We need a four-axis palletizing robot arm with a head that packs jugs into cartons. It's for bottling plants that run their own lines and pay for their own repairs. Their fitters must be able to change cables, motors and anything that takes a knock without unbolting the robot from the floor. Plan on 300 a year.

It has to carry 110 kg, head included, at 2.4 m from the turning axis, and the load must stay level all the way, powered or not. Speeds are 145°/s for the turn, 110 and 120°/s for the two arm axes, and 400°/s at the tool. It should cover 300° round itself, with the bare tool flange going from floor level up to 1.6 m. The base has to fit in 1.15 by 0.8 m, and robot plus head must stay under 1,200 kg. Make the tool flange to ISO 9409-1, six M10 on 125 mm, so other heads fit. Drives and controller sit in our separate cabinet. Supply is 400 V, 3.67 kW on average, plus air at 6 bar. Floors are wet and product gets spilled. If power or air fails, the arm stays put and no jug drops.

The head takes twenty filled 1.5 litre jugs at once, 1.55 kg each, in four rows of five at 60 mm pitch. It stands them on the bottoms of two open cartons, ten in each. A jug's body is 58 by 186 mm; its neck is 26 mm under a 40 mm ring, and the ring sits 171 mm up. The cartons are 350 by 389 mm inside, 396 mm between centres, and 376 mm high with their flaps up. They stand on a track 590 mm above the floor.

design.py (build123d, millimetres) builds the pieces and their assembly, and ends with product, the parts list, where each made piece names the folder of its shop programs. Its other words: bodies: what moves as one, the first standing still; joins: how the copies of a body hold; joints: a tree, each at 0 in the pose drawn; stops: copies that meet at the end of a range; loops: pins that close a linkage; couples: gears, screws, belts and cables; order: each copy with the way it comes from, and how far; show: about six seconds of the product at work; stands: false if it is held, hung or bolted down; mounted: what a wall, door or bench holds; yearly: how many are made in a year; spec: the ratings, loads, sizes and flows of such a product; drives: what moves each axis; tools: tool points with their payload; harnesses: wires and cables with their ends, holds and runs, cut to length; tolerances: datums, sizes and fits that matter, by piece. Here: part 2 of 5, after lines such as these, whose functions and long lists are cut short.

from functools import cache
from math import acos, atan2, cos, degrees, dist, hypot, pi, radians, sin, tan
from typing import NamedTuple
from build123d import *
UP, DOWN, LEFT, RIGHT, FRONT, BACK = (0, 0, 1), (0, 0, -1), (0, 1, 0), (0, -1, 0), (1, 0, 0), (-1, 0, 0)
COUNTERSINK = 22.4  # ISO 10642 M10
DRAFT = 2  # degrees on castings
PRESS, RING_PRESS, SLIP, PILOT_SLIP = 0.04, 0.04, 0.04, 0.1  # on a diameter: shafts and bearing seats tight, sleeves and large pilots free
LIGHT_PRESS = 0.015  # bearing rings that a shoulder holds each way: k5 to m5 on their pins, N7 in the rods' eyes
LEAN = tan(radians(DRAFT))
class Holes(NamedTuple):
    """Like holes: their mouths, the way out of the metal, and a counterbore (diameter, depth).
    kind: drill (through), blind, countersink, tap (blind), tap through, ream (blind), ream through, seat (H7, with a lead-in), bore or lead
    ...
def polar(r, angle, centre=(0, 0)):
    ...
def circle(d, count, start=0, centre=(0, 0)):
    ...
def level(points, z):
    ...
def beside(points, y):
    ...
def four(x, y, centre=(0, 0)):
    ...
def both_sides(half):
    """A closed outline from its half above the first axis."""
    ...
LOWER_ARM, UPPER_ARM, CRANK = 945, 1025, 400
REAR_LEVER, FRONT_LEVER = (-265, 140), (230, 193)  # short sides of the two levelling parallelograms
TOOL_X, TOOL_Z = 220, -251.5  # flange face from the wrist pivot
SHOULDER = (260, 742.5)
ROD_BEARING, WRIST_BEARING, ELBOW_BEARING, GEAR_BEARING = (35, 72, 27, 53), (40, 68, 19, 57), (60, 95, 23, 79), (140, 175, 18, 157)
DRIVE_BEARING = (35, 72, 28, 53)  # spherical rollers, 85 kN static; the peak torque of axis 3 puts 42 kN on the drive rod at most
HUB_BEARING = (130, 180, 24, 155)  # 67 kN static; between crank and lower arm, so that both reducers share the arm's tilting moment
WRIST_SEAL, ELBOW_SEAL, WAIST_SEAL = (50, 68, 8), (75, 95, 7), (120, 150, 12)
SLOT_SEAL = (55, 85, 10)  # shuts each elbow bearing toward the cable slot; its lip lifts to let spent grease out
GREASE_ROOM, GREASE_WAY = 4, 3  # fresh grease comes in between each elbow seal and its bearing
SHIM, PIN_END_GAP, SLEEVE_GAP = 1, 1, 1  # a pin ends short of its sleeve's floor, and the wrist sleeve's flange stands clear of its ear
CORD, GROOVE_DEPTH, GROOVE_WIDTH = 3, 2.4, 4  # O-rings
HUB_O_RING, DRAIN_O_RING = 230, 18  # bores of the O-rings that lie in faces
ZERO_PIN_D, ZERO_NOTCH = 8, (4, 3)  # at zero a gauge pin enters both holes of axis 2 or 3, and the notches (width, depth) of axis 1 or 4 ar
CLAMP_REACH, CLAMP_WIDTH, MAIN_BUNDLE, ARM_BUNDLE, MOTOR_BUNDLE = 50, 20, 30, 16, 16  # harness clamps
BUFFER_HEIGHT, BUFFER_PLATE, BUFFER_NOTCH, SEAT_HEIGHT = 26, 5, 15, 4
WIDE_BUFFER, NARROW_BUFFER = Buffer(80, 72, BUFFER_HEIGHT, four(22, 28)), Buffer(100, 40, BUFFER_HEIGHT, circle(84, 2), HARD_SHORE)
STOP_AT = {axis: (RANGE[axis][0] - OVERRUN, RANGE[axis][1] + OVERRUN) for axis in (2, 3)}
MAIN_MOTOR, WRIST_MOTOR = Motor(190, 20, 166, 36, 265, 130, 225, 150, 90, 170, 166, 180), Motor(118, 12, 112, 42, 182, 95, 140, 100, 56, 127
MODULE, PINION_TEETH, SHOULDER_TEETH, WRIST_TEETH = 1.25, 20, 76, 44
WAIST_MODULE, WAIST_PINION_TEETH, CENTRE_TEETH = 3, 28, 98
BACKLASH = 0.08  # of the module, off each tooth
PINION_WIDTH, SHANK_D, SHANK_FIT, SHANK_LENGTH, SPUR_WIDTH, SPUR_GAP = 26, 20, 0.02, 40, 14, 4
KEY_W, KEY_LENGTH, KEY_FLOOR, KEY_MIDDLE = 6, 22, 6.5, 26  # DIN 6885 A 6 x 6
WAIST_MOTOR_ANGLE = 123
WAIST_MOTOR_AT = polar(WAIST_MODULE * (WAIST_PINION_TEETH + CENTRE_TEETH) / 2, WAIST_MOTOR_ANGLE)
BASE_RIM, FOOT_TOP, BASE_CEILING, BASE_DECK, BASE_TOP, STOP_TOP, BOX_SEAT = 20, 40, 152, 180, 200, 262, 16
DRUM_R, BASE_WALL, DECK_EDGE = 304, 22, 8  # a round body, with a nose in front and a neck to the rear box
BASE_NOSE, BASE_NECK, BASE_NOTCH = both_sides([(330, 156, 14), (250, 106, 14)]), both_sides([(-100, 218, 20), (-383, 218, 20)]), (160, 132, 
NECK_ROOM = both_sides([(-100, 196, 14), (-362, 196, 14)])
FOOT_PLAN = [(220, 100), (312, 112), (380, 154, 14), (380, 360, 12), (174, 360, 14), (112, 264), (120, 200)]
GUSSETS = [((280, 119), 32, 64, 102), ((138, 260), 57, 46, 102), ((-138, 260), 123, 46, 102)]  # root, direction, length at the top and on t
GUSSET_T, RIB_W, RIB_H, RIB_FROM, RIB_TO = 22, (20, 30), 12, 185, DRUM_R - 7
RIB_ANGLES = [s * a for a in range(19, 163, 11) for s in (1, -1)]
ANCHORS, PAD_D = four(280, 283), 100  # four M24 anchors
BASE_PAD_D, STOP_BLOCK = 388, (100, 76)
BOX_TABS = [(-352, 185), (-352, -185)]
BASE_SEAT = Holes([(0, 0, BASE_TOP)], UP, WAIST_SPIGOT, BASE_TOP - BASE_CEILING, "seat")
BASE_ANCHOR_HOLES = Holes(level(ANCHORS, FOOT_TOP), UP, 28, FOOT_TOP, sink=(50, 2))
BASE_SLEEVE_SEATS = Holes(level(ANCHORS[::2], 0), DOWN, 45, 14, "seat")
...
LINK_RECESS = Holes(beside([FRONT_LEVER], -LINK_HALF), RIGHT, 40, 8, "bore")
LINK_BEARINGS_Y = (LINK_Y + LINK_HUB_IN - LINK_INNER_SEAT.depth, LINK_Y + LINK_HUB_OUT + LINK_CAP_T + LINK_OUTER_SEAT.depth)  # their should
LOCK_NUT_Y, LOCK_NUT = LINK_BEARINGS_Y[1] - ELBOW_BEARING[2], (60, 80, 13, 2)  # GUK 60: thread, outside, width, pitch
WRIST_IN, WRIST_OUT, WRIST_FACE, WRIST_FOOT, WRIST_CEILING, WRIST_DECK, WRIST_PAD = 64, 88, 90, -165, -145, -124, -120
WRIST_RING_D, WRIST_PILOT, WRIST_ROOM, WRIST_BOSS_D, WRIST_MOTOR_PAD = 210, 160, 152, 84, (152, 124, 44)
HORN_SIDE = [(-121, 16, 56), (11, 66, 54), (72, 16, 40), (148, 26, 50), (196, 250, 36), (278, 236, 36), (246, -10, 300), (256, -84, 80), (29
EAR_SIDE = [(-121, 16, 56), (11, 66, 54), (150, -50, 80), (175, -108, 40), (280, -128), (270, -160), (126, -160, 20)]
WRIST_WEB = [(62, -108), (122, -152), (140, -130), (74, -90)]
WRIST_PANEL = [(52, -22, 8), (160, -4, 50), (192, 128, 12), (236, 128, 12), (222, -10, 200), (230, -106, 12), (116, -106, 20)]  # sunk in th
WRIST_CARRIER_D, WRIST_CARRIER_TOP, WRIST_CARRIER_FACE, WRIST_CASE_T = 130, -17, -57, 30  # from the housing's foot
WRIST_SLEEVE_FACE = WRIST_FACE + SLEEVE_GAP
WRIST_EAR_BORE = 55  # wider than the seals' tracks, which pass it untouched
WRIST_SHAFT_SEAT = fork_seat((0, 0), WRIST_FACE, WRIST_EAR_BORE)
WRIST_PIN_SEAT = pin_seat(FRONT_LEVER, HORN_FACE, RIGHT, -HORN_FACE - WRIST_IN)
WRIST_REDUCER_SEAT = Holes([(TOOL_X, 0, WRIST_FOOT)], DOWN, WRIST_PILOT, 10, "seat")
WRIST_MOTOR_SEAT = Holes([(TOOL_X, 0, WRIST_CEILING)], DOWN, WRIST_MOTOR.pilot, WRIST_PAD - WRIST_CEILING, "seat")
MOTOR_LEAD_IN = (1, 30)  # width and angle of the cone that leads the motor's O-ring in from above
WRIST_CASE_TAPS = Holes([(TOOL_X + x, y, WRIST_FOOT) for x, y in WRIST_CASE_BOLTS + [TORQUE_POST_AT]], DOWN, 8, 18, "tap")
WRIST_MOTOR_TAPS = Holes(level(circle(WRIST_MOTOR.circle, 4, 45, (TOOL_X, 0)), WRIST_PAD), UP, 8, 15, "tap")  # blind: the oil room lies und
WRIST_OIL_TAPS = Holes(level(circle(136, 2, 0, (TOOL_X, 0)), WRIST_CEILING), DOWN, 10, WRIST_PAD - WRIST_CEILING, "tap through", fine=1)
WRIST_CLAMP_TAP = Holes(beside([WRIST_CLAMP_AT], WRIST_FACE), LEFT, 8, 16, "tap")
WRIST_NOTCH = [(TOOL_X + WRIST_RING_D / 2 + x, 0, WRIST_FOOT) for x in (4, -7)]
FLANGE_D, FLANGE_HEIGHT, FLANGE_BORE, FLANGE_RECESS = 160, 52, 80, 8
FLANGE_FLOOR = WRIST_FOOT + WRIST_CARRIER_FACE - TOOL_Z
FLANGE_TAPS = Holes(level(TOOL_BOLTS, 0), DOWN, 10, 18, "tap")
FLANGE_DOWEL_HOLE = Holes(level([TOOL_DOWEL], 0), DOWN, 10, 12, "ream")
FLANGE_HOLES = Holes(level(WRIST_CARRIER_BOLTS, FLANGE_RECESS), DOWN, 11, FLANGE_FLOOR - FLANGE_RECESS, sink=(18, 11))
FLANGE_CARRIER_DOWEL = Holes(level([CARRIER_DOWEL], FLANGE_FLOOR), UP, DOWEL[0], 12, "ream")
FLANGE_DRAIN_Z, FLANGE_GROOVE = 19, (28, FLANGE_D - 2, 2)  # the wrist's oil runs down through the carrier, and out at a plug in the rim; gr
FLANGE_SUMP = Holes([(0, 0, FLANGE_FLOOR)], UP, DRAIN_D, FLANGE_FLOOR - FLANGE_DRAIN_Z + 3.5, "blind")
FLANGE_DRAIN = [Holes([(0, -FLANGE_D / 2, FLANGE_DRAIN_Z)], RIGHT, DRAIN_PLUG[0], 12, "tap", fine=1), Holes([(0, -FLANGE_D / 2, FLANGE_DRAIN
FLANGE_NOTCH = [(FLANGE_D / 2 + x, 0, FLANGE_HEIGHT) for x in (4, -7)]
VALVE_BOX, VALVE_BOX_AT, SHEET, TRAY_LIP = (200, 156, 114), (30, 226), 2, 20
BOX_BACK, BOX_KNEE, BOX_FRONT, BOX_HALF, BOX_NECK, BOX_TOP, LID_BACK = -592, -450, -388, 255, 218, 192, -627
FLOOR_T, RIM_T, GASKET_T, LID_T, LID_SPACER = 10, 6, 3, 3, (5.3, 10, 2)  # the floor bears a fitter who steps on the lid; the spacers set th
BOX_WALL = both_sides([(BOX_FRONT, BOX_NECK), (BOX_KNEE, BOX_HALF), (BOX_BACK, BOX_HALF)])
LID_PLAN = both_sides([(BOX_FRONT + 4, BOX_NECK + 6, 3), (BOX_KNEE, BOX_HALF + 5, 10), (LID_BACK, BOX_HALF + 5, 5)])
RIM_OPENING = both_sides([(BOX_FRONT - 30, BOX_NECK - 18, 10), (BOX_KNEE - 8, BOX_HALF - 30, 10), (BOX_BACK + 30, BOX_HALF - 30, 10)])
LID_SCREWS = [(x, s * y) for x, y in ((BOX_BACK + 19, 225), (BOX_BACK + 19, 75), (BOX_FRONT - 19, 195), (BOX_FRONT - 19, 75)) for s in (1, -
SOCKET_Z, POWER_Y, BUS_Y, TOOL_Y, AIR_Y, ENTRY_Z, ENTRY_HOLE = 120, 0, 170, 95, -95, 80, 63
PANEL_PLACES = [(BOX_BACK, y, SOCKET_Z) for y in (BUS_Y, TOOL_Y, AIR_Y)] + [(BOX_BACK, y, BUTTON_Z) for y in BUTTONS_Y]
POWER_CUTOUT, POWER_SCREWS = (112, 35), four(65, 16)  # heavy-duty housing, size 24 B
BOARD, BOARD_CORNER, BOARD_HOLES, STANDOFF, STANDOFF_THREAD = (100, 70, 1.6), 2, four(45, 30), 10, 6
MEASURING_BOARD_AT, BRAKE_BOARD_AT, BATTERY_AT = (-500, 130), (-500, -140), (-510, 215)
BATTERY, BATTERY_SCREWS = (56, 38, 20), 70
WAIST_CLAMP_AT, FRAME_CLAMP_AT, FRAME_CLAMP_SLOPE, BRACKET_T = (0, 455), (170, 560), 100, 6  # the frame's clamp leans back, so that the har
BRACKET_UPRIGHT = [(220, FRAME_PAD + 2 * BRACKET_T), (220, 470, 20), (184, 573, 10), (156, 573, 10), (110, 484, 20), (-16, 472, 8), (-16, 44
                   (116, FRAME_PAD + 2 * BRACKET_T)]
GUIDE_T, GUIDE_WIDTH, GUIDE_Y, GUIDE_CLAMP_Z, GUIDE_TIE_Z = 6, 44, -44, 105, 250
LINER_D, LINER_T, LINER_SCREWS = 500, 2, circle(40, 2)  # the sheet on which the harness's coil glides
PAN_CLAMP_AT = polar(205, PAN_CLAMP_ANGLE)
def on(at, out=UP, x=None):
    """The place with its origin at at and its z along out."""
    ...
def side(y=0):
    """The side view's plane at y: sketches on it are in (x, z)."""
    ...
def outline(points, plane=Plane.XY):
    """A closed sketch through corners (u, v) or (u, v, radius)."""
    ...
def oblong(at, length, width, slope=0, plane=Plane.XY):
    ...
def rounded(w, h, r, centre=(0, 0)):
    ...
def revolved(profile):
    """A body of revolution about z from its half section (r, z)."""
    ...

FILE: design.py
def stepped(start, outside, inside=(), edge=0.5):
    """The half section of a turned piece. outside and inside: (diameter, z where it ends), both from start; each outer edge is chamfered."""
    def run(steps):
        return [(d / 2, z) for (d, end), begin in zip(steps, [start] + [s[1] for s in steps]) for z in (begin, end)]
    corners = run(outside) + run(inside or [(0, outside[-1][1])])[::-1]
    profile = []
    for a, b, c in zip(corners[-1:] + corners, corners, corners[1:] + corners[:1]):
        convex = (b[0] - a[0]) * (c[1] - b[1]) > (b[1] - a[1]) * (c[0] - b[0])
        if convex and min(dist(a, b), dist(b, c)) < 0.1:  # a cone leads on to a press seat
            profile.append((b[0], b[1] + (1.5 if a[1] == b[1] else -1.5)))
        elif edge and convex and b[0] and min(dist(a, b), dist(b, c)) > 2 * edge:
            profile += [tuple(v + (w - v) * edge / dist(b, n) for v, w in zip(b, n)) for n in (a, c)]
        else:
            profile.append(b)
    return profile


def ring(bore, outside, z0, z1):
    return revolved(stepped(z0, [(outside, z1)], [(bore, z1)], 0))


def o_ring_groove(d, z):
    return ring(d - 2 * GROOVE_DEPTH, d + 2, z - GROOVE_WIDTH / 2, z + GROOVE_WIDTH / 2)


def groove_radius(bore):
    return (bore + CORD) / 2


def face_groove(bore, h):
    """For an O-ring of that bore, round the mouth of the hole h."""
    d = 2 * groove_radius(bore)
    return on(h.at[0], h.out) * ring(d - GROOVE_WIDTH, d + GROOVE_WIDTH, -GROOVE_DEPTH, 1)


def zero_notch(ends):
    """It runs along x in a level face."""
    (x0, y, z), (x1, _, _), (width, depth) = *ends, ZERO_NOTCH
    with BuildPart() as part:
        extrude(oblong(((x0 + x1) / 2, y), abs(x1 - x0) + width, width, plane=Plane.XY.offset(z)), depth, both=True)
    return part.part


def hole_profile(h):
    r, (pilot, deep), (sink, sunk) = h.d / 2, h.pilot, h.sink
    mouth = [(sink / 2, 1), (sink / 2, -sunk), (r, -sunk)] if sink else [(r, 0)]
    if h.kind in ("seat", "lead-in"):
        mouth = [(r + 0.8, 0), (r, -0.8)]
    if h.kind == "countersink":
        mouth = [(COUNTERSINK / 2, 0), (r, r - COUNTERSINK / 2)]
    end = [(pilot / 2, -h.depth), (pilot / 2, -deep), (0, -deep - pilot / 2 / tan(radians(70)))] if h.kind in ("tap", "ream") else [(0, -h.depth)]
    if h.kind == "blind":
        end = [(0, -h.depth - r / tan(radians(70)))]
    return [(0, mouth[0][1]), *mouth, (r, -h.depth), *end]


def drill(*sets):
    """Cuts holes into the piece that is being built."""
    for holes in sets:
        tool = revolved(hole_profile(holes))
        with Locations(*[on(at, holes.out) for at in holes.at]):
            add(tool, mode=Mode.SUBTRACT)


def heads(holes, lift=0):
    """Where the screws' heads bear: on the counterbore's floor, or lift above the mouth."""
    return [on(at, holes.out) * Pos(0, 0, lift - holes.sink[1]) for at in holes.at]


def barrel(place, d, y0, y1, edge=0, parting=0):
    """A cast hub across the arm's plane, d at the parting and drafted toward both ends."""
    r = d / 2
    return on((place[0], 0, place[1]), LEFT) * revolved([(0, y0), (r - LEAN * (parting - y0), y0, edge), (r, parting), (r - LEAN * (y1 - parting), y1, edge), (0, y1)])


def boss(at, out, d, height, stock=0):
    """A drafted boss under the face at at."""
    return on(at, out) * revolved([(0, -height), (d / 2 + LEAN * height, -height), (d / 2 - LEAN * stock, stock), (0, stock)])


def web(sketch, half, edge=0):
    """A cast plate on both sides of the arm's plane, drafted, with rounded edges."""
    with BuildPart() as part:
        extrude(sketch, half, taper=DRAFT)
        if edge:
            fillet(part.faces().sort_by(Axis.Y)[0].edges(), edge)
        mirror(about=Plane.XZ)
    return part.part


def cheek(points, y0, y1, edge):
    """A cast wall beside the arm's plane, drafted both ways from its middle, with rounded edges."""
    return Pos(0, (y0 + y1) / 2) * web(outline(points, side()), (y1 - y0) / 2, edge)


def mound(points, z0, z1, edge=0, draft=DRAFT):
    """A cast block that narrows from z0 to z1, where its edges are rounded."""
    with BuildPart() as part:
        extrude(outline(points), abs(z1 - z0), taper=draft)
        if edge:
            fillet(part.faces().sort_by(Axis.Z)[-1].edges(), edge)
        if z1 < z0:
            mirror(about=Plane.XY, mode=Mode.REPLACE)
    return Pos(0, 0, z0) * part.part


def buffer_pad(seat):
    return seat.place * mound(rounded(seat.buffer.length + 2, seat.buffer.width + 2, 5), -SEAT_HEIGHT - 4, 0)


def gear(module, teeth, z):
    """An involute spur gear of 20 degrees, with a tooth on +x."""
    r = module * teeth / 2
    base, root, tip = r * cos(radians(20)), r - 1.25 * module, r + module
    low = max(base, root)

    def flank(radius, tooth, way):
        roll = acos(min(base / radius, 1))
        half = (pi / 2 - BACKLASH) / teeth + tan(radians(20)) - radians(20) - tan(roll) + roll
        return polar(radius, 360 * tooth / teeth + way * half * 180 / pi)

    edges = []
    for k in range(teeth):
        for way in (-1, 1):
            edges.append(Edge.make_three_point_arc(*[flank(v, k, way) for v in (low, (low + tip) / 2, tip)]))
            if root < base:
                edges.append(Edge.make_line(flank(root, k, way), flank(low, k, way)))
        edges += [Edge.make_three_point_arc(flank(tip, k, -1), flank(tip, k, 0), flank(tip, k, 1)), Edge.make_line(flank(root, k, 1), flank(root, k + 1, -1))]
    return Pos(0, 0, z) * Face(Wire.combine(edges)[0])


def strip(points, t, plane):
    """The edge of a bent sheet: points run along its outer face with the metal on their left; the inner radius is t."""
    ways = [(Vector(b) - Vector(a)).normalized() for a, b in zip(points, points[1:])]
    normals = [Vector(-w.Y, w.X) for w in ways]
    inner = [Vector(p) + (a + b) * (t / (1 + a.dot(b))) for p, a, b in zip(points, normals[:1] + normals, normals + normals[-1:])]
    bent = [0] + [1] * (len(points) - 2) + [0]
    return outline([(*p, 2 * t * k) for p, k in zip(points, bent)] + [(p.X, p.Y, t * k) for p, k in zip(inner, bent)][::-1], plane)


# ======== Castings. stock is what the foundry leaves on the faces that are machined.
def drum(r, top):
    """A round, drafted body that stands on the base's rim."""
    return revolved([(0, BASE_RIM), (r, BASE_RIM), (r - LEAN * (top - BASE_RIM), top, DECK_EDGE), (0, top)])


def base_skin(stock=0):
    with BuildPart() as part:
        for way in (1, -1):
            add(mound([(way * x, y, *r) for x, y, *r in FOOT_PLAN], BASE_RIM, FOOT_TOP, 4))
        for root, angle, top, foot in GUSSETS:
            steps = ((FOOT_TOP - 10, foot, GUSSET_T + 8), (BASE_DECK - 9, top, GUSSET_T - 4))
            loft([Pos(*root, z) * Rot(0, 0, angle) * outline(rounded(length + 10, t, t / 3, (length / 2 - 5, 0))) for z, length, t in steps])
        mirror(about=Plane.XZ)
        add(drum(DRUM_R, BASE_DECK))
        add([mound(plan, BASE_RIM, BASE_DECK, 6) for plan in (BASE_NOSE, BASE_NECK)])
        add(boss((0, 0, BASE_TOP), UP, BASE_PAD_D, 25, stock))
        rib = mound(both_sides([(RIB_TO, RIB_W[1] / 2, 8), (RIB_FROM, RIB_W[0] / 2, 8)]), BASE_DECK - DECK_EDGE - 2, BASE_DECK + RIB_H, 4, 5)
        add([Rot(0, 0, angle) * rib for angle in RIB_ANGLES])
        add(mound(rounded(*STOP_BLOCK, 14, (-STOP_PIN_X, 0)), BASE_DECK - 1, STOP_TOP + stock))  # the waist's stop
        add([boss((x, y, 0), DOWN, PAD_D, BASE_RIM, stock) for x, y in ANCHORS])
        add(on((0, HATCH_Y, HATCH_Z), LEFT) * mound(rounded(HATCH_COVER[0] + 8, HATCH_COVER[1] + 8, HATCH_COVER[2] + 4), -38, 0))
        add(mound(rounded(*BASE_NOTCH, (NOTCH_X + BASE_NOTCH[0] / 2, 0)), BASE_DECK + RIB_H + 1, FOOT_TOP + 5, 6, 4), mode=Mode.SUBTRACT)  # the stop pin comes out through this notch
    return part.part


def base_room(stock=0):
    """The hollow under the deck, the harness's way out at the back, and the hatch."""
    length, width, corner = BASE_NOTCH
    with BuildPart() as part:
        add(drum(DRUM_R - BASE_WALL, BASE_CEILING))
        add(mound(rounded(length + 40, width + 40, corner + 20, (NOTCH_X + length / 2, 0)), BASE_CEILING + 1, BASE_RIM - 1), mode=Mode.SUBTRACT)
        add(mound(NECK_ROOM, BASE_RIM, BASE_CEILING, 6))
        add(mound(rounded(90, 170, 20, (-385, 0)), BASE_RIM, BASE_CEILING - 14, 12))
        add(mound(rounded(56, 34, 12, (-STOP_PIN_X, 0)), BASE_CEILING - DECK_EDGE - 2, STOP_TOP - 24, 6))
        add(on((0, HATCH_Y, HATCH_Z), LEFT) * mound(rounded(*HATCH), -52, 6))
    return part.part


def box_bosses(stock=0):
    return [boss(at, DOWN, d, BASE_CEILING, stock) for taps, d in ((BASE_BOX_TAPS, 36), (BASE_PAN_TAPS, 22)) for at in taps.at]


def make_base():
    with BuildPart() as part:
        add(base_skin())
        add(base_room(), mode=Mode.SUBTRACT)
        add(box_bosses())
        drill(BASE_SEAT, BASE_ANCHOR_HOLES, BASE_SLEEVE_SEATS, BASE_CARRIER_HOLES, BASE_BOX_TAPS, BASE_PAN_TAPS, BASE_SYNC_TAPS, BASE_HATCH_TAPS, BASE_SUMP, *BASE_DRAIN)
        add(face_groove(DRAIN_O_RING, BASE_SUMP), mode=Mode.SUBTRACT)
    return part.part


def frame_room():
    """The oil room of the waist's gears."""
    with BuildPart() as part:
        revolve(outline([(0, FRAME_FOOT - 10), (GEAR_ROOM_R + 2, FRAME_FOOT - 10), (GEAR_ROOM_R, GEAR_CEILING, 8), (0, GEAR_CEILING)], Plane.XZ), Axis.Z)
        add(ring(0, TUBE_D - 2, GEAR_CEILING - 1, FRAME_PAD + 10))
        with Locations(WAIST_MOTOR_AT):
            add(ring(0, PINION_POCKET, PINION_FLOOR, FRAME_PAD + 10))
    return part.part


def left_cheek():
    """Below the gearbox cover it swells into a buttress, which cradles the cover and has one front face with the cheek."""
    middle = (CHEEK_IN + CHEEK_OUT) / 2
    with BuildPart() as part:
        add(Rot(90, 0, 0) * mound(LEFT_CHEEK, -middle, -BUTTRESS_OUT - 5))
        extrude(outline(BUTTRESS, Plane.YZ), 2 * SHOULDER[0], mode=Mode.INTERSECT)
        flank = [face for face in part.faces() if face.normal_at().Y > 0.5]
        fillet([edge for face in flank for edge in face.edges() if sum(edge in other.edges() for other in flank) == 1], 7)
        add(Rot(90, 0, 0) * mound(LEFT_CHEEK, -middle, -CHEEK_IN, 7))
        extrude(outline(BUTTRESS_HEEL), SHOULDER[1], mode=Mode.SUBTRACT)
        add(boss((SHOULDER[0], CHEEK_FACE - 3, SHOULDER[1]), RIGHT, COVER_D + 10, 100), mode=Mode.SUBTRACT)
        add(Rot(90, 0, 0) * mound(BUTTRESS_POCKET, -BUTTRESS_OUT - 1, 10 - CHEEK_OUT, 5), mode=Mode.SUBTRACT)
        extrude(oblong(*CHEEK_WINDOW, plane=side(BUTTRESS_OUT + 5)), BUTTRESS_OUT, mode=Mode.SUBTRACT)
    return part.part


def frame_casting(stock=0):
    r = TURNTABLE_R
    with BuildPart() as part:
        revolve(outline([(0, FRAME_FOOT - stock), (r - 2, FRAME_FOOT - stock), (r, 346), (r + 5, 352), (r + 7, GEAR_CEILING), (r + 6, TURNTABLE_TOP, 16), (0, TURNTABLE_TOP)], Plane.XZ), Axis.Z)
        add(mound(PLATFORM_PLAN, GEAR_CEILING, PLATFORM_TOP, 5))
        add(mound(rounded(*NOSE), GEAR_CEILING, NOSE_Z + 4, 6, 8))
        for s, _ in SIDES:
            extrude(oblong(*NOSE_RECESS, plane=side(s * NOSE[1] / 2)), 7, both=True, mode=Mode.SUBTRACT)
        add(boss((STOP_PIN_X, 0, NOSE_Z), DOWN, STOP_BOSS_D, 10, stock))
        add(boss((*WAIST_MOTOR_AT, PINION_FLOOR - 12), DOWN, PINION_POCKET + 30, GEAR_CEILING - PINION_FLOOR + 12))
        add(Pos(*WAIST_MOTOR_AT) * Rot(0, 0, WAIST_MOTOR_ANGLE) * mound(rounded(MOTOR_PAD, MOTOR_PAD, PAD_CORNER), GEAR_CEILING, FRAME_PAD + stock))
        add(boss((0, 0, FRAME_PAD), UP, TUBE_BOSS_D, 20))
        add(mound(rounded(*BRACKET_PAD), TURNTABLE_TOP - 2, FRAME_PAD + stock))
        add(mound(rounded(*GUIDE_PAD), FRAME_PAD - 2, GUIDE_PAD_TOP + stock))
        add(cheek(RIGHT_CHEEK, -CHEEK_OUT, -CHEEK_IN, 7))
        add(cheek(rounded(*CHEEK_PAD), 3 - CHEEK_OUT, -CHEEK_IN - 3, 2))
        add(left_cheek())
        add([boss(seat.at[0], seat.out, COVER_D, 30, stock) for seat in FRAME_SHOULDER_SEATS])
        add(boss(FRAME_PIN_SEAT[0].at[0], RIGHT, EYE_D, 20, stock))
        add(Rot(90, 0, 0) * mound(rounded(*CHEEK_RECESS), CHEEK_OUT + 1, CHEEK_OUT - RECESS_DEPTH, 5, 3), mode=Mode.SUBTRACT)
        for seat in (FORWARD_SEAT, BACKWARD_SEAT):
            extrude(seat.place * Pos(0, -CORBEL_Y, -SEAT_HEIGHT) * outline(CORBEL, Plane.YZ), seat.buffer.length / 2 + 2, both=True)
        x, y, z = RAISED_SEAT.at
        add(mound(rounded(*PILLAR, (x, y - 10)), TURNTABLE_TOP - 2, z - SEAT_HEIGHT))
        add(Rot(90, 0, 0) * mound(rounded(*PILLAR_POCKET, (x, z - 66)), 9 - y - PILLAR[1] / 2, CHEEK_IN - 8, 8, 2), mode=Mode.SUBTRACT)
        x, y, z = LOWERED_SEAT.at
        add(cheek(rounded(*CHEEK_BLOCK, 8, (x - SEAT_HEIGHT - CHEEK_BLOCK[0] / 2, z - 2)), -CHEEK_IN - 6, -HUB_HALF - 2, 0))
        add([buffer_pad(seat) for seat in FRAME_SEATS])
        with BuildSketch(side()):
            with Locations(LIFTING_EYE[0]):
                Circle(LIFTING_EYE[1] / 2)
            with Locations(SHOULDER):
                Circle(SHOULDER_PILOT / 2 - 4)
        extrude(amount=CHEEK_FACE + 10, both=True, mode=Mode.SUBTRACT)
        add(frame_room(), mode=Mode.SUBTRACT)
    return part.part


def make_frame():
    with BuildPart() as part:
        add(frame_casting())
        drill(FRAME_WAIST_SEAT, FRAME_GEAR_SEAT, FRAME_SEAL_SEAT, FRAME_TUBE_BORE, FRAME_WAIST_TAPS, FRAME_STOP_SEAT)
        drill(FRAME_STOP_HOLE, FRAME_MOTOR_SEAT, FRAME_MOTOR_TAPS, FRAME_OIL_TAPS, FRAME_BRACKET_TAPS, FRAME_GUIDE_TAPS, *[seat.taps for seat in FRAME_SEATS])
        drill(*FRAME_SHOULDER_SEATS, *FRAME_SHOULDER_TAPS, *FRAME_PIN_SEAT, *FRAME_ZERO_HOLES)
        add(zero_notch(FRAME_NOTCH), mode=Mode.SUBTRACT)
    return part.part


def gearbox_cover_casting(stock=0):
    r, neck, room, mouth, throat = COVER_D / 2, COVER_NECK / 2, COVER_ROOM / 2, COVER_RECESS.d / 2 - 3, MAIN_MOTOR.pilot / 2 - 3
    with BuildPart() as part:
        revolve(outline([(mouth, 1), (r, 1), (r - 2, COVER_STEP, 8), (neck, COVER_STEP, 2.5), (neck - 2, COVER_TOP + stock), (throat - 2, COVER_TOP + stock), (throat, COVER_CEILING),
                         (room, COVER_CEILING, 5), (room + 2, CASE_FLANGE_T - 3), (mouth - 1, CASE_FLANGE_T - 3, 3)], Plane.XZ), Axis.Z)
    return part.part


def make_gearbox_cover():
    with BuildPart() as part:
        add(gearbox_cover_casting())
        drill(COVER_RECESS, COVER_SEAT, COVER_MOTOR_SEAT, COVER_HOLES, COVER_MOTOR_TAPS, COVER_OIL_TAPS, COVER_CLAMP_TAPS)
    return part.part


def clamp_boss(h):
    """It stands in from the wall to seat the stem of a harness clamp."""
    return boss(beside([h.at[0][::2]], CLAMP_REACH)[0], RIGHT, 20, h.depth)


def lower_section(z, rear, front, half, wall=0):
    rear, front, half, r = rear + wall, front - wall, half - wall, LOWER_CORNER - wall / 2
    left = [(front - LEAN * half, half, r), (rear + LEAN * half, half, r)]
    return outline([(front, 0), *left, (rear, 0), *both_sides(left)[2:]], Plane.XY.offset(z))

def lower_arm_skin(stock=0):
    with BuildPart() as part:
        loft([lower_section(*row) for row in LOWER_ROWS])
        add(barrel((0, 0), 2 * HUB_R, -HUB_HALF, HUB_HALF, 12))
        add(boss((0, HUB_FACE, 0), LEFT, CARRIER_D + 6, HUB_FACE - HUB_HALF + 5, stock))
        add(barrel((0, LOWER_ARM), 2 * EAR_R, -EAR_FACE + EAR_STEP, EAR_FACE - EAR_STEP))
        add(barrel((0, LOWER_ARM), JOURNAL_FLANGE_D + 10, -EAR_FACE - stock, EAR_FACE + stock))
        add(web(outline(EAR_FLAT, side()), EAR_FLAT_HALF))
        add(Rot(0, -STOP_AT[2][0], 0) * cheek(STOP_LUG, *STOP_LUG_Y, 3))
        add(Rot(0, FORWARD_SLOPE - STOP_AT[2][1], 0) * Rot(90, 0, 0) * mound(FORWARD_LUG, *[-y for y in FORWARD_LUG_Y], 3))
        add([web(outline(pad, side()), half, 4) for pad, half in ARM_PADS])
        add([buffer_pad(seat) for seat in ARM_SEATS])
        add([boss(h.at[0], LEFT, 28, 14, stock) for h in (*LOWER_CLAMP_HOLES, LOWER_EARTH_TAP)])
    return part.part


def lower_arm_room():
    """The hollow, with every opening that leads out of it: the hub's slot, the windows, the fork and the hole in its crotch."""
    under_crotch = [(x - 0.6 * LOWER_WALL * (x > 0), z - 1.2 * LOWER_WALL, r) for x, z, r in CROTCH]
    with BuildPart() as part:
        loft([lower_section(*row, LOWER_WALL) for row in LOWER_ROWS[:-1]])
        extrude(outline(under_crotch, side()), EAR_FACE, both=True, mode=Mode.SUBTRACT)
        add(barrel((0, 0), 2 * (HUB_R - LOWER_WALL), -HUB_INSIDE, HUB_INSIDE, 10))
        add(boss((0, LOWER_BEARING_SEAT.depth + 6 - HUB_HALF, 0), LEFT, HUB_BEARING[1] + 36, 24), mode=Mode.SUBTRACT)
        add([barrel((0, 0), CARRIER_SPIGOT - 4, -HUB_SLOT, HUB_FACE + 40), barrel((0, 0), HUB_THROAT, -HUB_HALF - 40, HUB_SLOT)])
        loft([outline(rounded(2 * HUB_SLOT, 330, HUB_SLOT - 2, (0, z)), Plane.YZ.offset(x)) for x, z in ((-HUB_R - 40, -48), (HUB_R + 40, -64))])
        add(web(outline(LOWER_WINDOW, side()), EAR_FACE + 30))
        add([web(outline(pocket, side()), half, 6) for pocket, half in PAD_POCKETS])
        add(web(outline(CROTCH, side()), EAR_IN, 6))
        extrude(outline(rounded(96, 84, 30, (18, 0)), Plane.XY.offset(740)), 120)
        add(barrel((0, LOWER_ARM), ELBOW_SEAL[0] - 1, -EAR_FACE - 30, EAR_FACE + 30))
        add([clamp_boss(h) for h in LOWER_CLAMP_HOLES], mode=Mode.SUBTRACT)
    return part.part


def make_lower_arm():
    with BuildPart() as part:
        add(lower_arm_skin())
        add(lower_arm_room(), mode=Mode.SUBTRACT)
        drill(LOWER_HUB_SEAT, LOWER_HUB_TAPS, *LOWER_ELBOW_SEAT, *LOWER_JOURNAL_TAPS, *LOWER_CLAMP_HOLES)
        drill(LOWER_BEARING_SEAT, LOWER_ZERO_HOLE, LOWER_EARTH_TAP, *[seat.taps for seat in ARM_SEATS])
        add(face_groove(HUB_O_RING, LOWER_HUB_SEAT), mode=Mode.SUBTRACT)
    return part.part


def fork_slot(points, stock=0):
    """The gap between the ears that take an eye of the drive rod."""
    with BuildPart() as part:
        add(web(outline(points, side()), FORK_IN))
        add([boss((-CRANK, -s * FORK_LAND, 0), out, FORK_LAND_D, 2, stock) for s, out in SIDES], mode=Mode.SUBTRACT)
    return part.part


def crank_pockets():
    return [Rot(90, 0, 0) * mound(rounded(*plan), 1 - CRANK_OUT, -CRANK_OUT - depth, 8, 3) for plan, depth in CRANK_POCKETS]


def crank_casting(stock=0):
    middle = (CRANK_IN - HUB_FACE) / 2
    with BuildPart() as part:
        loft([outline(rounded(y1 - y0, z1 - z0, 8, ((y0 + y1) / 2, (z0 + z1) / 2)), Plane.YZ.offset(x)) for x, y0, y1, z0, z1 in CRANK_ROWS], ruled=True)
        add(Rot(0, -STOP_AT[3][0], 0) * cheek(CRANK_HEEL, CRANK_OUT + 6, RAISED_SEAT.at[1] + WIDE_BUFFER.width / 2, 4))
        add(barrel((0, 0), 2 * HUB_R + 18, CRANK_IN, -CRANK_IN, 16), mode=Mode.SUBTRACT)  # room for the lower arm's hub
        add(cheek(CRANK_WEB, CRANK_OUT, CRANK_IN, 6))
        add(Rot(0, -STOP_AT[3][1], 0) * cheek(CRANK_LUG, CRANK_OUT, CRANK_IN, 3))
        add(barrel((0, 0), 2 * CRANK_R, -HUB_FACE - stock, CRANK_IN, parting=middle))
        spigot = stepped(CRANK_IN - 2, [(HUB_BEARING[0] + (2 * stock or LIGHT_PRESS), HUB_BEARING[2] - HUB_HALF + stock)], edge=0.8)
        add([on((0, 0, 0), LEFT) * revolved(spigot), boss((0, -HUB_HALF, 0), LEFT, CRANK_COLLAR, 6, stock)])
        add(crank_pockets(), mode=Mode.SUBTRACT)
        add(barrel((-CRANK, 0), EYE_D, -FORK_FACE - stock, FORK_FACE + stock))
        extrude(oblong(*GAUGE_PAD, side(-FORK_IN - 10)), FORK_FACE + stock - FORK_IN - 10)
        add(fork_slot(CRANK_SLOT, stock), mode=Mode.SUBTRACT)
        drill(Holes([(0, 0, 0)], LEFT, CRANK_BORE, CHEEK_OUT))
    return part.part


def make_crank():
    with BuildPart() as part:
        add(crank_casting())
        drill(CRANK_HUB_SEAT, CRANK_HUB_TAPS, *CRANK_PIN_SEAT, CRANK_ZERO_HOLE, CRANK_GAUGE_TAPS)
        add(face_groove(HUB_O_RING, CRANK_HUB_SEAT), mode=Mode.SUBTRACT)
    return part.part


def upper_section(x, belly, back, half, wall=0):
    bevel = min(UPPER_BEVEL, (back - belly) / 6) - wall / 2
    belly, back, half = belly + wall, back - wall, half - wall
    low, high = belly + LEAN * half, back - LEAN * half
    left = [(half - 0.7 * bevel, low, 4), (half, low + 0.7 * bevel, 4), (half, high - bevel, 6), (half - bevel, high, 6)]
    return outline([(0, belly), *left, (0, back), *[(-y, z, r) for y, z, r in reversed(left)]], Plane.YZ.offset(x))


def upper_arm_skin(stock=0):
    with BuildPart() as part:
        loft([upper_section(*row) for row in UPPER_ROWS])
        add(barrel((0, 0), 2 * ELBOW_HUB_R, -ELBOW_HUB_HALF - stock, ELBOW_HUB_HALF + stock))
        add(web(outline(ELBOW_BLEND, side()), ELBOW_BLEND_HALF))
        add(barrel((UPPER_ARM, 0), 2 * TIP_R, -TIP_HALF - stock, TIP_HALF + stock))
        add(barrel((-CRANK, 0), 2 * TAIL_R, -FORK_FACE - stock, FORK_FACE + stock))
        add([web(oblong(at, CLAMP_HOLES_APART + 28, 28, 90, side()), y + stock) for at, y in UPPER_CLAMPS])
        add([web(oblong(at, length, width, plane=side()), y) for at, length, width, y in UPPER_PADS])
    return part.part


def elbow_slot():
    with BuildPart() as part:
        add(web(outline(ELBOW_SLOT, side()), ELBOW_SLOT_HALF + 4))
        extrude(oblong((0, 0), 2 * ELBOW_SLOT_END, 2 * ELBOW_SLOT_HALF), ELBOW_SLOT_END, both=True, mode=Mode.INTERSECT)
    return part.part


def upper_arm_room():
    """The hollow, its three windows, the cable's slot at the elbow and the cored bore there."""
    with BuildPart() as part:
        loft([upper_section(x, belly + BELLY_SWELL.get(x, 0), back, half, UPPER_WALL) for x, belly, back, half in UPPER_ROWS])
        with Locations((UPPER_ARM / 2 - 160, 0, 0)):
            Box(UPPER_ARM + 200, 300, 600, mode=Mode.INTERSECT)
        add(barrel((0, 0), 2 * ELBOW_HUB_R - 6, -ELBOW_HUB_HALF, ELBOW_HUB_HALF), mode=Mode.SUBTRACT)
        add([web(oblong(at, length + 4, width + 4, slope, side()), ELBOW_HUB_HALF + 15) for at, length, width, slope in UPPER_WINDOWS])
        add(elbow_slot())
        add(barrel((0, 0), SLOT_SEAL[1] - 5, -ELBOW_HUB_HALF - 30, ELBOW_HUB_HALF + 30))
        add(clamp_boss(UPPER_CLAMP_HOLE), mode=Mode.SUBTRACT)
    return part.part


def upper_arm_end_cores(stock=0):
    return [fork_slot(TAIL_SLOT, stock), barrel((UPPER_ARM, 0), WRIST_BEARING[1] - 5, -TIP_HALF - 30, TIP_HALF + 30)]


def make_upper_arm():
    with BuildPart() as part:
        add(upper_arm_skin())
        add([upper_arm_room(), *upper_arm_end_cores()], mode=Mode.SUBTRACT)
        drill(*UPPER_ELBOW_SEATS, *UPPER_SEAL_SEATS, *UPPER_WRIST_SEATS, *UPPER_TAIL_SEAT, *UPPER_CLAMP_TAPS, UPPER_CLAMP_HOLE)
        drill(UPPER_GREASE_TAP, *ELBOW_GREASE_WAYS[0], *ELBOW_GREASE_WAYS[1])
    return part.part


def rod_casting(shank, flute, half, ends, eye_d, eye_half):
    """A fluted shank with an eye at each end."""
    with BuildPart() as part:
        extrude(outline(shank, side()), half, taper=DRAFT)
        fillet(part.faces().sort_by(Axis.Y)[0].edges(), 0.6 * half)
        add(Rot(90, 0, 0) * mound(flute, half + 1, half - 4, draft=30), mode=Mode.SUBTRACT)
        mirror(about=Plane.XZ)
        add([barrel(at, eye_d, -eye_half, eye_half) for at in ends])
    return part.part


def drive_rod_casting(stock=0):
    return rod_casting(DRIVE_ROD, DRIVE_ROD_FLUTE, 17, [(0, 0), (0, LOWER_ARM)], DRIVE_EYE_D, DRIVE_EYE_HALF + stock)


def rear_rod_casting(stock=0):
    return rod_casting(REAR_ROD, REAR_ROD_FLUTE, 13, [(0, 0), (0, LOWER_ARM)], EYE_D, EYE_HALF + stock)


def front_rod_casting(stock=0):
    return rod_casting(FRONT_ROD, FRONT_ROD_FLUTE, 13, [(0, 0), (UPPER_ARM, 0)], EYE_D, EYE_HALF + stock)


def make_drive_rod():
    with BuildPart() as part:
        add(drive_rod_casting())
        drill(*DRIVE_ROD_SEATS[0], *DRIVE_ROD_SEATS[1])
    return part.part


def make_rear_rod():
    with BuildPart() as part:
        add(rear_rod_casting())
        drill(*REAR_ROD_SEATS[0], *REAR_ROD_SEATS[1])
    return part.part


def make_front_rod():
    with BuildPart() as part:
        add(front_rod_casting())
        drill(*FRONT_ROD_SEATS[0], *FRONT_ROD_SEATS[1])
    return part.part


def elbow_link_casting(stock=0):
    half = LINK_HALF - 5
    with BuildPart() as part:
        extrude(outline(LINK_OUTLINE, side()), half, taper=DRAFT)
        add(Rot(90, 0, 0) * mound(LINK_WINDOW, half, 0, draft=4), mode=Mode.SUBTRACT)
        fillet(part.faces().sort_by(Axis.Y)[0].edges(), 7)
        mirror(about=Plane.XZ)
        add(barrel((0, 0), LINK_HUB_D, LINK_HUB_OUT - stock, LINK_HUB_IN + stock))
        add([barrel(at, EYE_D, -LINK_HALF - stock, LINK_HALF + stock) for at in (REAR_LEVER, FRONT_LEVER)])
    return part.part


def make_elbow_link():
    with BuildPart() as part:
        add(elbow_link_casting())
        add(link_core(), mode=Mode.SUBTRACT)
        drill(LINK_INNER_SEAT, LINK_CAP_SEAT, LINK_OUTER_SEAT, *LINK_REAR_SEAT, *LINK_FRONT_SEAT, LINK_RECESS, *LINK_GREASE_WAY)
    return part.part


def link_core():
    return barrel((0, 0), LINK_BORE, LINK_HUB_OUT - 30, LINK_HUB_IN + 30)


def wrist_room():
    return Pos(TOOL_X, 0) * revolved(stepped(WRIST_FOOT - 10, [(WRIST_ROOM, WRIST_CEILING), (WRIST_MOTOR.pilot - 7, WRIST_PAD + 10)], edge=0))


def wrist_housing_casting(stock=0):
    r = WRIST_RING_D / 2
    with BuildPart() as part:
        with BuildSketch(Plane.XY.offset(WRIST_FOOT - stock)):
            with Locations((TOOL_X, 0)):
                Circle(r)
            with Locations((TOOL_X - r / 2, 0)):
                RectangleRounded(r - 4, 2 * WRIST_OUT - 4, 10)
        extrude(amount=WRIST_DECK - WRIST_FOOT + stock)
        add(mound(rounded(*WRIST_MOTOR_PAD, (TOOL_X, 0)), WRIST_DECK - 2, WRIST_PAD + stock))
        add(cheek(HORN_SIDE, -WRIST_OUT, -WRIST_IN, 5))
        add(Rot(90, 0, 0) * mound(WRIST_PANEL, WRIST_OUT + 1, WRIST_OUT - 2, draft=45), mode=Mode.SUBTRACT)
        add(cheek(EAR_SIDE, WRIST_IN, WRIST_OUT, 5))
        extrude(outline(WRIST_WEB, side()), WRIST_IN + 8, both=True)
        add(mound(rounded(36, 44, 8, (TOOL_X + r - 6, 0)), WRIST_FOOT + 12, WRIST_DECK - 2, 4))  # lug over the zero notch of axis 4
        add([boss(seat.at[0], seat.out, WRIST_BOSS_D, 8, stock) for seat in WRIST_SHAFT_SEAT])
        add(boss(WRIST_PIN_SEAT[0].at[0], RIGHT, EYE_D, -HORN_FACE - WRIST_IN, stock))
        add(boss(WRIST_CLAMP_TAP.at[0], LEFT, 28, 8, stock))
        add(wrist_room(), mode=Mode.SUBTRACT)
    return part.part


def make_wrist_housing():
    r, (width, angle) = WRIST_MOTOR.pilot / 2, MOTOR_LEAD_IN
    with BuildPart() as part:
        add(wrist_housing_casting())
        drill(*WRIST_SHAFT_SEAT, *WRIST_PIN_SEAT, WRIST_CLAMP_TAP)
        drill(WRIST_REDUCER_SEAT, WRIST_MOTOR_SEAT, WRIST_CASE_TAPS, WRIST_MOTOR_TAPS, WRIST_OIL_TAPS)
        with Locations((TOOL_X, 0, WRIST_PAD)):
            Cone(r - width, r + width, 2 * width / tan(radians(angle)), align=(Align.CENTER, Align.CENTER, Align.MAX), mode=Mode.SUBTRACT)
        add(zero_notch(WRIST_NOTCH), mode=Mode.SUBTRACT)
    return part.part


# ======== Turned pieces, about z: their half sections first
ROD_PIN_HEAD = EYE_GAP + EYE_LIP + ROD_BEARING[2]
ROD_PIN_SEAT = ROD_PIN_HEAD - 6
WRIST_SHOULDER = TIP_HALF - WRIST_SEAL[2] - 1
ELBOW_SHOULDER = ELBOW_HUB_HALF - ELBOW_SEAL[2] - GREASE_ROOM
PIN_FLANGE, SLEEVE_FLOOR = 4, 12


def headed_pin(face, shoulder, seat, journal, track=()):
    """From the middle of a fork: the journal, a seal's track, the seat in the ear, and a flange on the ear's face."""
    return stepped(SLEEVE_FLOOR + PIN_END_GAP - face - PIN_FLANGE, [(journal + LIGHT_PRESS, shoulder), *track, (seat + PRESS, face), (seat + 13, face + PIN_FLANGE)])


def pin_sleeve(face, start, seat, journal, track=(), hole=11):
    """The other half: it slides over the journal and draws up the inner ring."""
    top = face + PIN_FLANGE
    profile = stepped(start, [*track, (seat + PRESS, face), (seat + 13, top)], [(journal + 2 * SLIP, top - SLEEVE_FLOOR), (hole, top)])
    mouth = max(k for k, (_, z) in enumerate(profile) if z == top)
    return profile[:mouth] + [(COUNTERSINK / 2, top), (hole / 2, top - (COUNTERSINK - hole) / 2)] + profile[mouth + 2:]


def journal_steps(shim=0):
    """The inner seal's track, the bearing's seat, the seat in the ear, and the flange. The bearing's seat is g6: it slides into the cone, and the tie bolt holds the cone against its shoulder."""
    return [(SLOT_SEAL[0], ELBOW_SHOULDER - ELBOW_BEARING[2] - 1), (ELBOW_BEARING[0] - SPIGOT_FIT, ELBOW_SHOULDER), (ELBOW_SEAL[0] - SLIP, EAR_FACE + shim),
            (JOURNAL_FLANGE_D, EAR_FACE + shim + JOURNAL_FLANGE_T)]


def tube_profile():
    """A cone of 20 degrees leads the seal's lip on, as DIN 3760 asks."""
    r, (rise, length) = (TUBE_D - SLIP) / 2, TUBE_CONE
    profile = stepped(BASE_TOP - 14, [(TUBE_D + 6, BASE_TOP - 8), (TUBE_D + 2 * PRESS, BASE_TOP + 40), (2 * r, TUBE_TOP)], [(TUBE_BORE, TUBE_TOP)], 1)
    k = [z for _, z in profile].index(TUBE_TOP)
    return profile[:k - 1] + [(r, TUBE_TOP - length), (r - rise, TUBE_TOP)] + profile[k + 1:]


def stop_pin_profile():
    """It has no neck, so that it bends over a length of its shank; a cone leads to the tip."""
    r, tip, end, top = (FRAME_STOP_SEAT.d - SLIP) / 2, STOP_PIN_TIP / 2, STOP_PIN_END - NOSE_Z, FRAME_STOP_SEAT.depth
    return [(tip - 1, end), (tip, end + 1), (tip, STOP_PIN_CONE[0] - NOSE_Z), (r, STOP_PIN_CONE[1] - NOSE_Z), (r, top - 1), (r - 1, top), (0, top), (0, end)]


# A tie bolt M16 draws the elbow's journals together, preloads both bearings with 7 kN and keeps their thrust off the ears.
# The gap that is left under the left flange is then filled from outside by two half shims
JOURNAL_NOSE, TIE_BOLT, TUBE_CONE = ELBOW_SLOT_HALF + 2, (16, 200), (3, 8)
WRIST_TRACK = [(WRIST_SEAL[0], WRIST_IN - 1)]
SLEEVE_JACK_TAP = Holes([(0, 0, WRIST_SLEEVE_FACE + PIN_FLANGE)], UP, 16, SLEEVE_FLOOR, "tap through")  # the M10 screw passes it; an M16 pushes the sleeve off
LINK_THREAD = (-LOCK_NUT_Y + 3, -LOCK_NUT_Y + 13)
OUTBOARD_STEPS = [(ELBOW_SEAL[0], -LINK_BEARINGS_Y[0] - ELBOW_BEARING[2]), (ELBOW_BEARING[0] + LIGHT_PRESS, LINK_THREAD[0] - 2), (LOCK_NUT[0], LINK_THREAD[1])]
PROFILES = {
    "rod_pin": stepped(0.5 - PIN_SEAT_DEPTH, [(ROD_BEARING[0] - SLIP, EYE_GAP), (ROD_BEARING[0] + LIGHT_PRESS, ROD_PIN_HEAD), (45, ROD_PIN_HEAD + 7)], [(13, ROD_PIN_SEAT), (20, ROD_PIN_HEAD + 7)]),
    "rod_spacer": stepped(0, [(45, EYE_GAP + EYE_LIP)], [(ROD_BEARING[0] + 0.2, EYE_GAP + EYE_LIP)]),
    "rod_cap": stepped(ROD_PIN_HEAD, [(ROD_BEARING[1] + PRESS, EYE_GAP + 2 * EYE_HALF)], [(EYE_THROAT, ROD_PIN_HEAD + 8), (0, EYE_GAP + 2 * EYE_HALF)]),
    "retaining_ring": stepped(DRIVE_BEARING[2] / 2, [(DRIVE_BEARING[1] + PRESS, DRIVE_EYE_HALF)], [(EYE_THROAT, DRIVE_EYE_HALF)]),
    "thrust_ring": stepped(DRIVE_EYE_HALF - 5, [(EYE_THROAT + 2 * PRESS, DRIVE_EYE_HALF), (FORK_LAND_D - 2, FORK_LAND - THRUST_PLAY)], [(FORK_PIN_D + 5, FORK_LAND - THRUST_PLAY)]),
    "link_cap": stepped(0, [(LINK_CAP_D + 2 * PRESS, LINK_CAP_T)], [(88, 3), (0, LINK_CAP_T)]),
    "fork_pin": headed_pin(FORK_FACE, DRIVE_BEARING[2] / 2, FORK_PIN_D, DRIVE_BEARING[0]),
    "fork_sleeve": pin_sleeve(FORK_FACE, DRIVE_BEARING[2] / 2 + SHIM, FORK_PIN_D, DRIVE_BEARING[0]),
    "wrist_shaft": headed_pin(WRIST_FACE, WRIST_SHOULDER, WRIST_EAR_BORE, WRIST_BEARING[0], WRIST_TRACK),
    "wrist_sleeve": pin_sleeve(WRIST_SLEEVE_FACE, WRIST_SHOULDER, WRIST_EAR_BORE, WRIST_BEARING[0], WRIST_TRACK, SLEEVE_JACK_TAP.pilot[0]),
    "left_journal": stepped(JOURNAL_NOSE, journal_steps(SHIM), edge=0.8),
    "right_journal": stepped(JOURNAL_NOSE, journal_steps() + OUTBOARD_STEPS, edge=0.8),
    "stop_pin": stop_pin_profile(),
    "cable_tube": tube_profile(),
    "tool_flange": stepped(0, [(FLANGE_D, FLANGE_HEIGHT)], [(FLANGE_BORE, FLANGE_RECESS), (0, FLANGE_FLOOR), (WRIST_CARRIER_D, FLANGE_HEIGHT)], 1),
}
PIN_TAPS = {face: Holes([(0, 0, SLEEVE_FLOOR + PIN_END_GAP - face - PIN_FLANGE)], DOWN, 10, 22, "tap") for face in (FORK_FACE, WRIST_FACE)}
JOURNAL_FACES = [journal_steps(shim)[-1][1] for shim in (SHIM, 0)]  # left, right
JOURNAL_HOLES = [Holes(level(JOURNAL_BOLTS, z), UP, 9, JOURNAL_FLANGE_T, sink=(15, 8.5)) for z in JOURNAL_FACES]

JOURNAL_JACK_TAPS = [Holes(level(circle(JOURNAL_CIRCLE, 2, 90), z), UP, 8, JOURNAL_FLANGE_T, "tap through") for z in JOURNAL_FACES]  # two screws push the journal out
TIE_HOLE = Holes([(0, 0, JOURNAL_FACES[0])], UP, 17, JOURNAL_FACES[0] - JOURNAL_NOSE, sink=(26, 3))
TIE_TAP = Holes([(0, 0, JOURNAL_NOSE)], DOWN, TIE_BOLT[0], 36, "tap")
STOP_PIN_TAP = Holes([(0, 0, FRAME_STOP_SEAT.depth)], UP, 12, 22, "tap")
ROD_CAP_TAP = Holes([(0, 0, EYE_GAP + 2 * EYE_HALF)], UP, 6, 5, "tap through")  # the cap is packed with grease here, and a screw pushes it off
LINK_CAP_TAP = Holes([(0, 0, LINK_CAP_T)], UP, 8, 5, "tap through")  # its plug comes out to let spent grease go, and a screw pushes the cap off the journal's end
THREAD_RELIEF = (57, 4)  # diameter, width
PINION_HOLE = 6.6


def turned(name, *holes):
    with BuildPart() as part:
        revolve(outline(PROFILES[name], Plane.XZ), Axis.Z)
        drill(*holes)
    return part.part


def make_rod_pin():
    return turned("rod_pin")


def make_rod_spacer():
    return turned("rod_spacer")


def make_rod_cap():
    return turned("rod_cap", ROD_CAP_TAP)


def make_retaining_ring():
    return turned("retaining_ring")


def make_thrust_ring():
    """One on each side of the drive rod's eyes keeps the rod from rolling on its self-aligning bearings."""
    return turned("thrust_ring")


def make_link_cap():
    return turned("link_cap", LINK_CAP_TAP)


def make_fork_pin():
    return turned("fork_pin", PIN_TAPS[FORK_FACE])


def make_fork_sleeve():
    return turned("fork_sleeve")


def make_wrist_shaft():
    return turned("wrist_shaft", PIN_TAPS[WRIST_FACE])


def make_wrist_sleeve():
    return turned("wrist_sleeve", SLEEVE_JACK_TAP)


def make_left_journal():
    return turned("left_journal", JOURNAL_HOLES[0], JOURNAL_JACK_TAPS[0], TIE_HOLE)


def make_right_journal():
    """It goes on outward to carry the elbow link, and ends in M60 x 2 for the lock nut."""
    with BuildPart() as part:
        add(turned("right_journal", JOURNAL_HOLES[1], JOURNAL_JACK_TAPS[1], TIE_TAP))
        add(ring(THREAD_RELIEF[0], LOCK_NUT[1], LINK_THREAD[0] - THREAD_RELIEF[1], LINK_THREAD[0]), mode=Mode.SUBTRACT)
    return part.part


def make_stop_pin():
    return turned("stop_pin", STOP_PIN_TAP)


def make_cable_tube():
    """It keeps the oil out of the waist's hollow: an O-ring seals it below, and the lip seal runs on it above."""
    with BuildPart() as part:
        add(turned("cable_tube"))
        add(o_ring_groove(TUBE_D, TUBE_GROOVE), mode=Mode.SUBTRACT)
    return part.part


def make_tool_flange():
    z, d, width = FLANGE_GROOVE
    with BuildPart() as part:
        add(turned("tool_flange", FLANGE_TAPS, FLANGE_DOWEL_HOLE, FLANGE_HOLES, FLANGE_CARRIER_DOWEL, FLANGE_SUMP, *FLANGE_DRAIN))
        add([face_groove(DRAIN_O_RING, FLANGE_SUMP), zero_notch(FLANGE_NOTCH), ring(d, FLANGE_D + 2, z - width / 2, z + width / 2)], mode=Mode.SUBTRACT)
    return part.part


def pinion_blank(module, teeth):
    return stepped(-PINION_WIDTH, [(module * (teeth + 2), 0), (SHANK_D - SHANK_FIT, SHANK_LENGTH)], [(PINION_HOLE, SHANK_LENGTH)], 0.4)


def key_seat(floor, top, length=KEY_LENGTH, middle=KEY_MIDDLE):
    with BuildPart() as part:
        extrude(oblong((0, middle), length, KEY_W, 90, Plane.YZ.offset(floor)), top - floor)
    return part.part


def pinion(module, teeth):
    """Teeth under z = 0; above it a keyed shank that sits in the motor's shaft."""
    with BuildPart() as part:
        revolve(outline(pinion_blank(module, teeth), Plane.XZ), Axis.Z)
        split(bisect_by=Plane.XY)
        extrude(gear(module, teeth, -PINION_WIDTH), PINION_WIDTH, dir=UP)
        Hole(PINION_HOLE / 2)
        add(key_seat(KEY_FLOOR, SHANK_D), mode=Mode.SUBTRACT)
    return part.part


def make_input_pinion():
    return pinion(MODULE, PINION_TEETH)


def make_waist_pinion():
    return pinion(WAIST_MODULE, WAIST_PINION_TEETH)


# ======== Sheet and plate
def plate(points, t, holes=(), windows=()):
    """A flat piece on z = 0. holes: (places, diameter); windows: sketches."""
    with BuildPart() as part:
        with BuildSketch():
            add(outline(points))
            for places, d in holes:
                with Locations(*places):
                    Circle(d / 2, mode=Mode.SUBTRACT)
            for window in windows:
                add(window, mode=Mode.SUBTRACT)
        extrude(amount=t)
    return part.part


BOARD_POSTS = [(x + u, y + v) for x, y in (MEASURING_BOARD_AT, BRAKE_BOARD_AT) for u, v in BOARD_HOLES]
BOX_FLOOR_PLAN = both_sides([(BOX_FRONT + 4, BOX_TABS[0][1] - 22, 4), (BOX_TABS[0][0] + 20, BOX_TABS[0][1] - 22, 12), (BOX_TABS[0][0] + 20, BOX_TABS[0][1] + 22, 12),
                             (BOX_KNEE, BOX_HALF + 6, 10), (BOX_BACK - 4, BOX_HALF + 6, 5)])
BOX_FLOOR_HOLES = [Holes(level(BOARD_POSTS, FLOOR_T), UP, 3, 6.8, "tap"), Holes(level(circle(BATTERY_SCREWS, 2, 0, BATTERY_AT), FLOOR_T), UP, 4, 5.5, "tap"),
                   Holes(level(BOX_TABS, 0), DOWN, 11, FLOOR_T, "countersink")]
BOX_RIM_TAPS = Holes(level(LID_SCREWS, RIM_T), UP, 5, RIM_T, "tap through")
BOX_WALL_HEIGHT = BOX_TOP - BOX_SEAT
BOX_WALL_HOLES = Holes([(x, y, z - BOX_SEAT) for x, y, z in PANEL_PLACES], BACK, 16.2, SHEET)
POWER_HOLES = Holes([(BOX_BACK, POWER_Y + y, SOCKET_Z - BOX_SEAT + z) for y, z in POWER_SCREWS], BACK, 4.5, SHEET)


def make_box_floor():
    with BuildPart() as part:
        add(plate(BOX_FLOOR_PLAN, FLOOR_T))
        drill(*BOX_FLOOR_HOLES)
    return part.part


def make_box_wall():
    with BuildPart() as part:
        extrude(strip(BOX_WALL, SHEET, Plane.XY), BOX_WALL_HEIGHT)
        extrude(outline(rounded(*POWER_CUTOUT, 3, (POWER_Y, SOCKET_Z - BOX_SEAT)), Plane.YZ.offset(BOX_BACK)), SHEET, mode=Mode.SUBTRACT)
        drill(BOX_WALL_HOLES, POWER_HOLES)
    return part.part


def make_box_bulkhead():
    return plate(four(BOX_NECK, BOX_WALL_HEIGHT / 2, (0, BOX_WALL_HEIGHT / 2)), SHEET, [([(0, ENTRY_Z - BOX_SEAT)], ENTRY_HOLE + 0.4)])


def make_box_rim():
    with BuildPart() as part:
        add(plate(LID_PLAN, RIM_T, windows=[outline(RIM_OPENING)]))
        drill(BOX_RIM_TAPS)
    return part.part


def make_box_gasket():
    return plate(LID_PLAN, GASKET_T, [(LID_SCREWS, LID_SPACER[1])], [outline(RIM_OPENING)])


def make_box_lid():
    return plate(LID_PLAN, LID_T, [(LID_SCREWS, 5.5)])


BRACKET_BACK = CLAMP_REACH + BRACKET_T
BRACKET_PATH = [(4, FRAME_PAD), (BRACKET_BACK, FRAME_PAD), (BRACKET_BACK, FRAME_PAD + 2 * BRACKET_T + 2)]
BRACKET_HOLES = [Holes(level(BRACKET_FEET, FRAME_PAD), DOWN, 9, BRACKET_T), Holes(beside([WAIST_CLAMP_AT, FRAME_CLAMP_AT], BRACKET_BACK), LEFT, 9, BRACKET_T)]


def make_harness_bracket():
    """An angle on the frame that holds one clamp over the waist and one under the shoulder. It is built where it stands."""
    x0, x1 = BRACKET_UPRIGHT[-1][0], BRACKET_UPRIGHT[0][0]
    with BuildPart() as part:
        extrude(strip(BRACKET_PATH, BRACKET_T, Plane.YZ.offset(x0)), x1 - x0)
        extrude(outline(BRACKET_UPRIGHT, side(BRACKET_BACK)), BRACKET_T)
        drill(*BRACKET_HOLES)
    return part.part


GUIDE_PATH = [(GUIDE_Y + GUIDE_T, GUIDE_CLAMP_Z - 16), (GUIDE_Y + GUIDE_T, GUIDE_PAD_TOP + GUIDE_T), (GUIDE_PAD[3][1] - GUIDE_PAD[1] / 2, GUIDE_PAD_TOP + GUIDE_T)]
GUIDE_HOLES = [Holes(FRAME_GUIDE_TAPS.at, DOWN, 9, GUIDE_T), Holes([(0, GUIDE_Y, GUIDE_CLAMP_Z)], RIGHT, 9, GUIDE_T)]


def make_harness_guide():
    """It hangs from the frame through the waist and turns the harness with it, so that the cables aren't twisted in the tube. It is built where it stands."""
    with BuildPart() as part:
        extrude(strip(GUIDE_PATH, GUIDE_T, Plane.YZ), GUIDE_WIDTH / 2, both=True)
        drill(*GUIDE_HOLES)
    return part.part


def make_hatch_cover():
    return plate(rounded(*HATCH_COVER), LID_T, [(HATCH_SCREWS, 6.6)])


def make_gauge_cover():
    _, length, width, _ = GAUGE_PAD
    return plate(rounded(length, width, width / 2 - 1), SHEET, [(circle(GAUGE_SCREWS, 2), 6.6)])


PAN_R, PAN_TAIL = DRUM_R - 14, both_sides([(-100, 206), (-326, 206, 8), (-326, 156, 8), (-380, 156, 8)])
SYNC_PATH = [(SYNC_SCREWS[0][0] - 12, STOP_TOP), (SYNC_X, STOP_TOP), (SYNC_X, FRAME_FOOT + ZERO_NOTCH[1])]
SYNC_HOLES, SYNC_NOTCH_DEPTH = Holes(BASE_SYNC_TAPS.at, DOWN, 6.4, SHEET), 8


def make_base_pan():
    """It closes the base under the harness's loop, which ends in a clamp on it."""
    with BuildPart() as part:
        with BuildSketch():
            Circle(PAN_R)
            add(outline(PAN_TAIL))
        extrude(amount=PAN_T)
        drill(Holes(level(PAN_SCREWS, PAN_T), UP, 6.6, PAN_T), Holes(level([PAN_CLAMP_AT], PAN_T), UP, 9, PAN_T), Holes(level(LINER_SCREWS, PAN_T), UP, 5.5, PAN_T))
    return part.part


def make_pan_liner():
    """It is held at its middle, inside the coil, and is free to swell."""
    with BuildPart() as part:
        with BuildSketch():
            Circle(LINER_D / 2)
        extrude(amount=LINER_T)
        drill(Holes(level(LINER_SCREWS, LINER_T), UP, 5.5, LINER_T), Holes(level([PAN_CLAMP_AT], LINER_T), UP, 22, LINER_T))
    return part.part


def make_sync_plate():
    with BuildPart() as part:
        extrude(strip(SYNC_PATH, SHEET, side()), SYNC_WIDTH / 2, both=True)
        drill(SYNC_HOLES)
        with Locations(beside(SYNC_PATH[-1:], 0)):
            Box(4 * SHEET, ZERO_NOTCH[0], 2 * SYNC_NOTCH_DEPTH, mode=Mode.SUBTRACT)
    return part.part
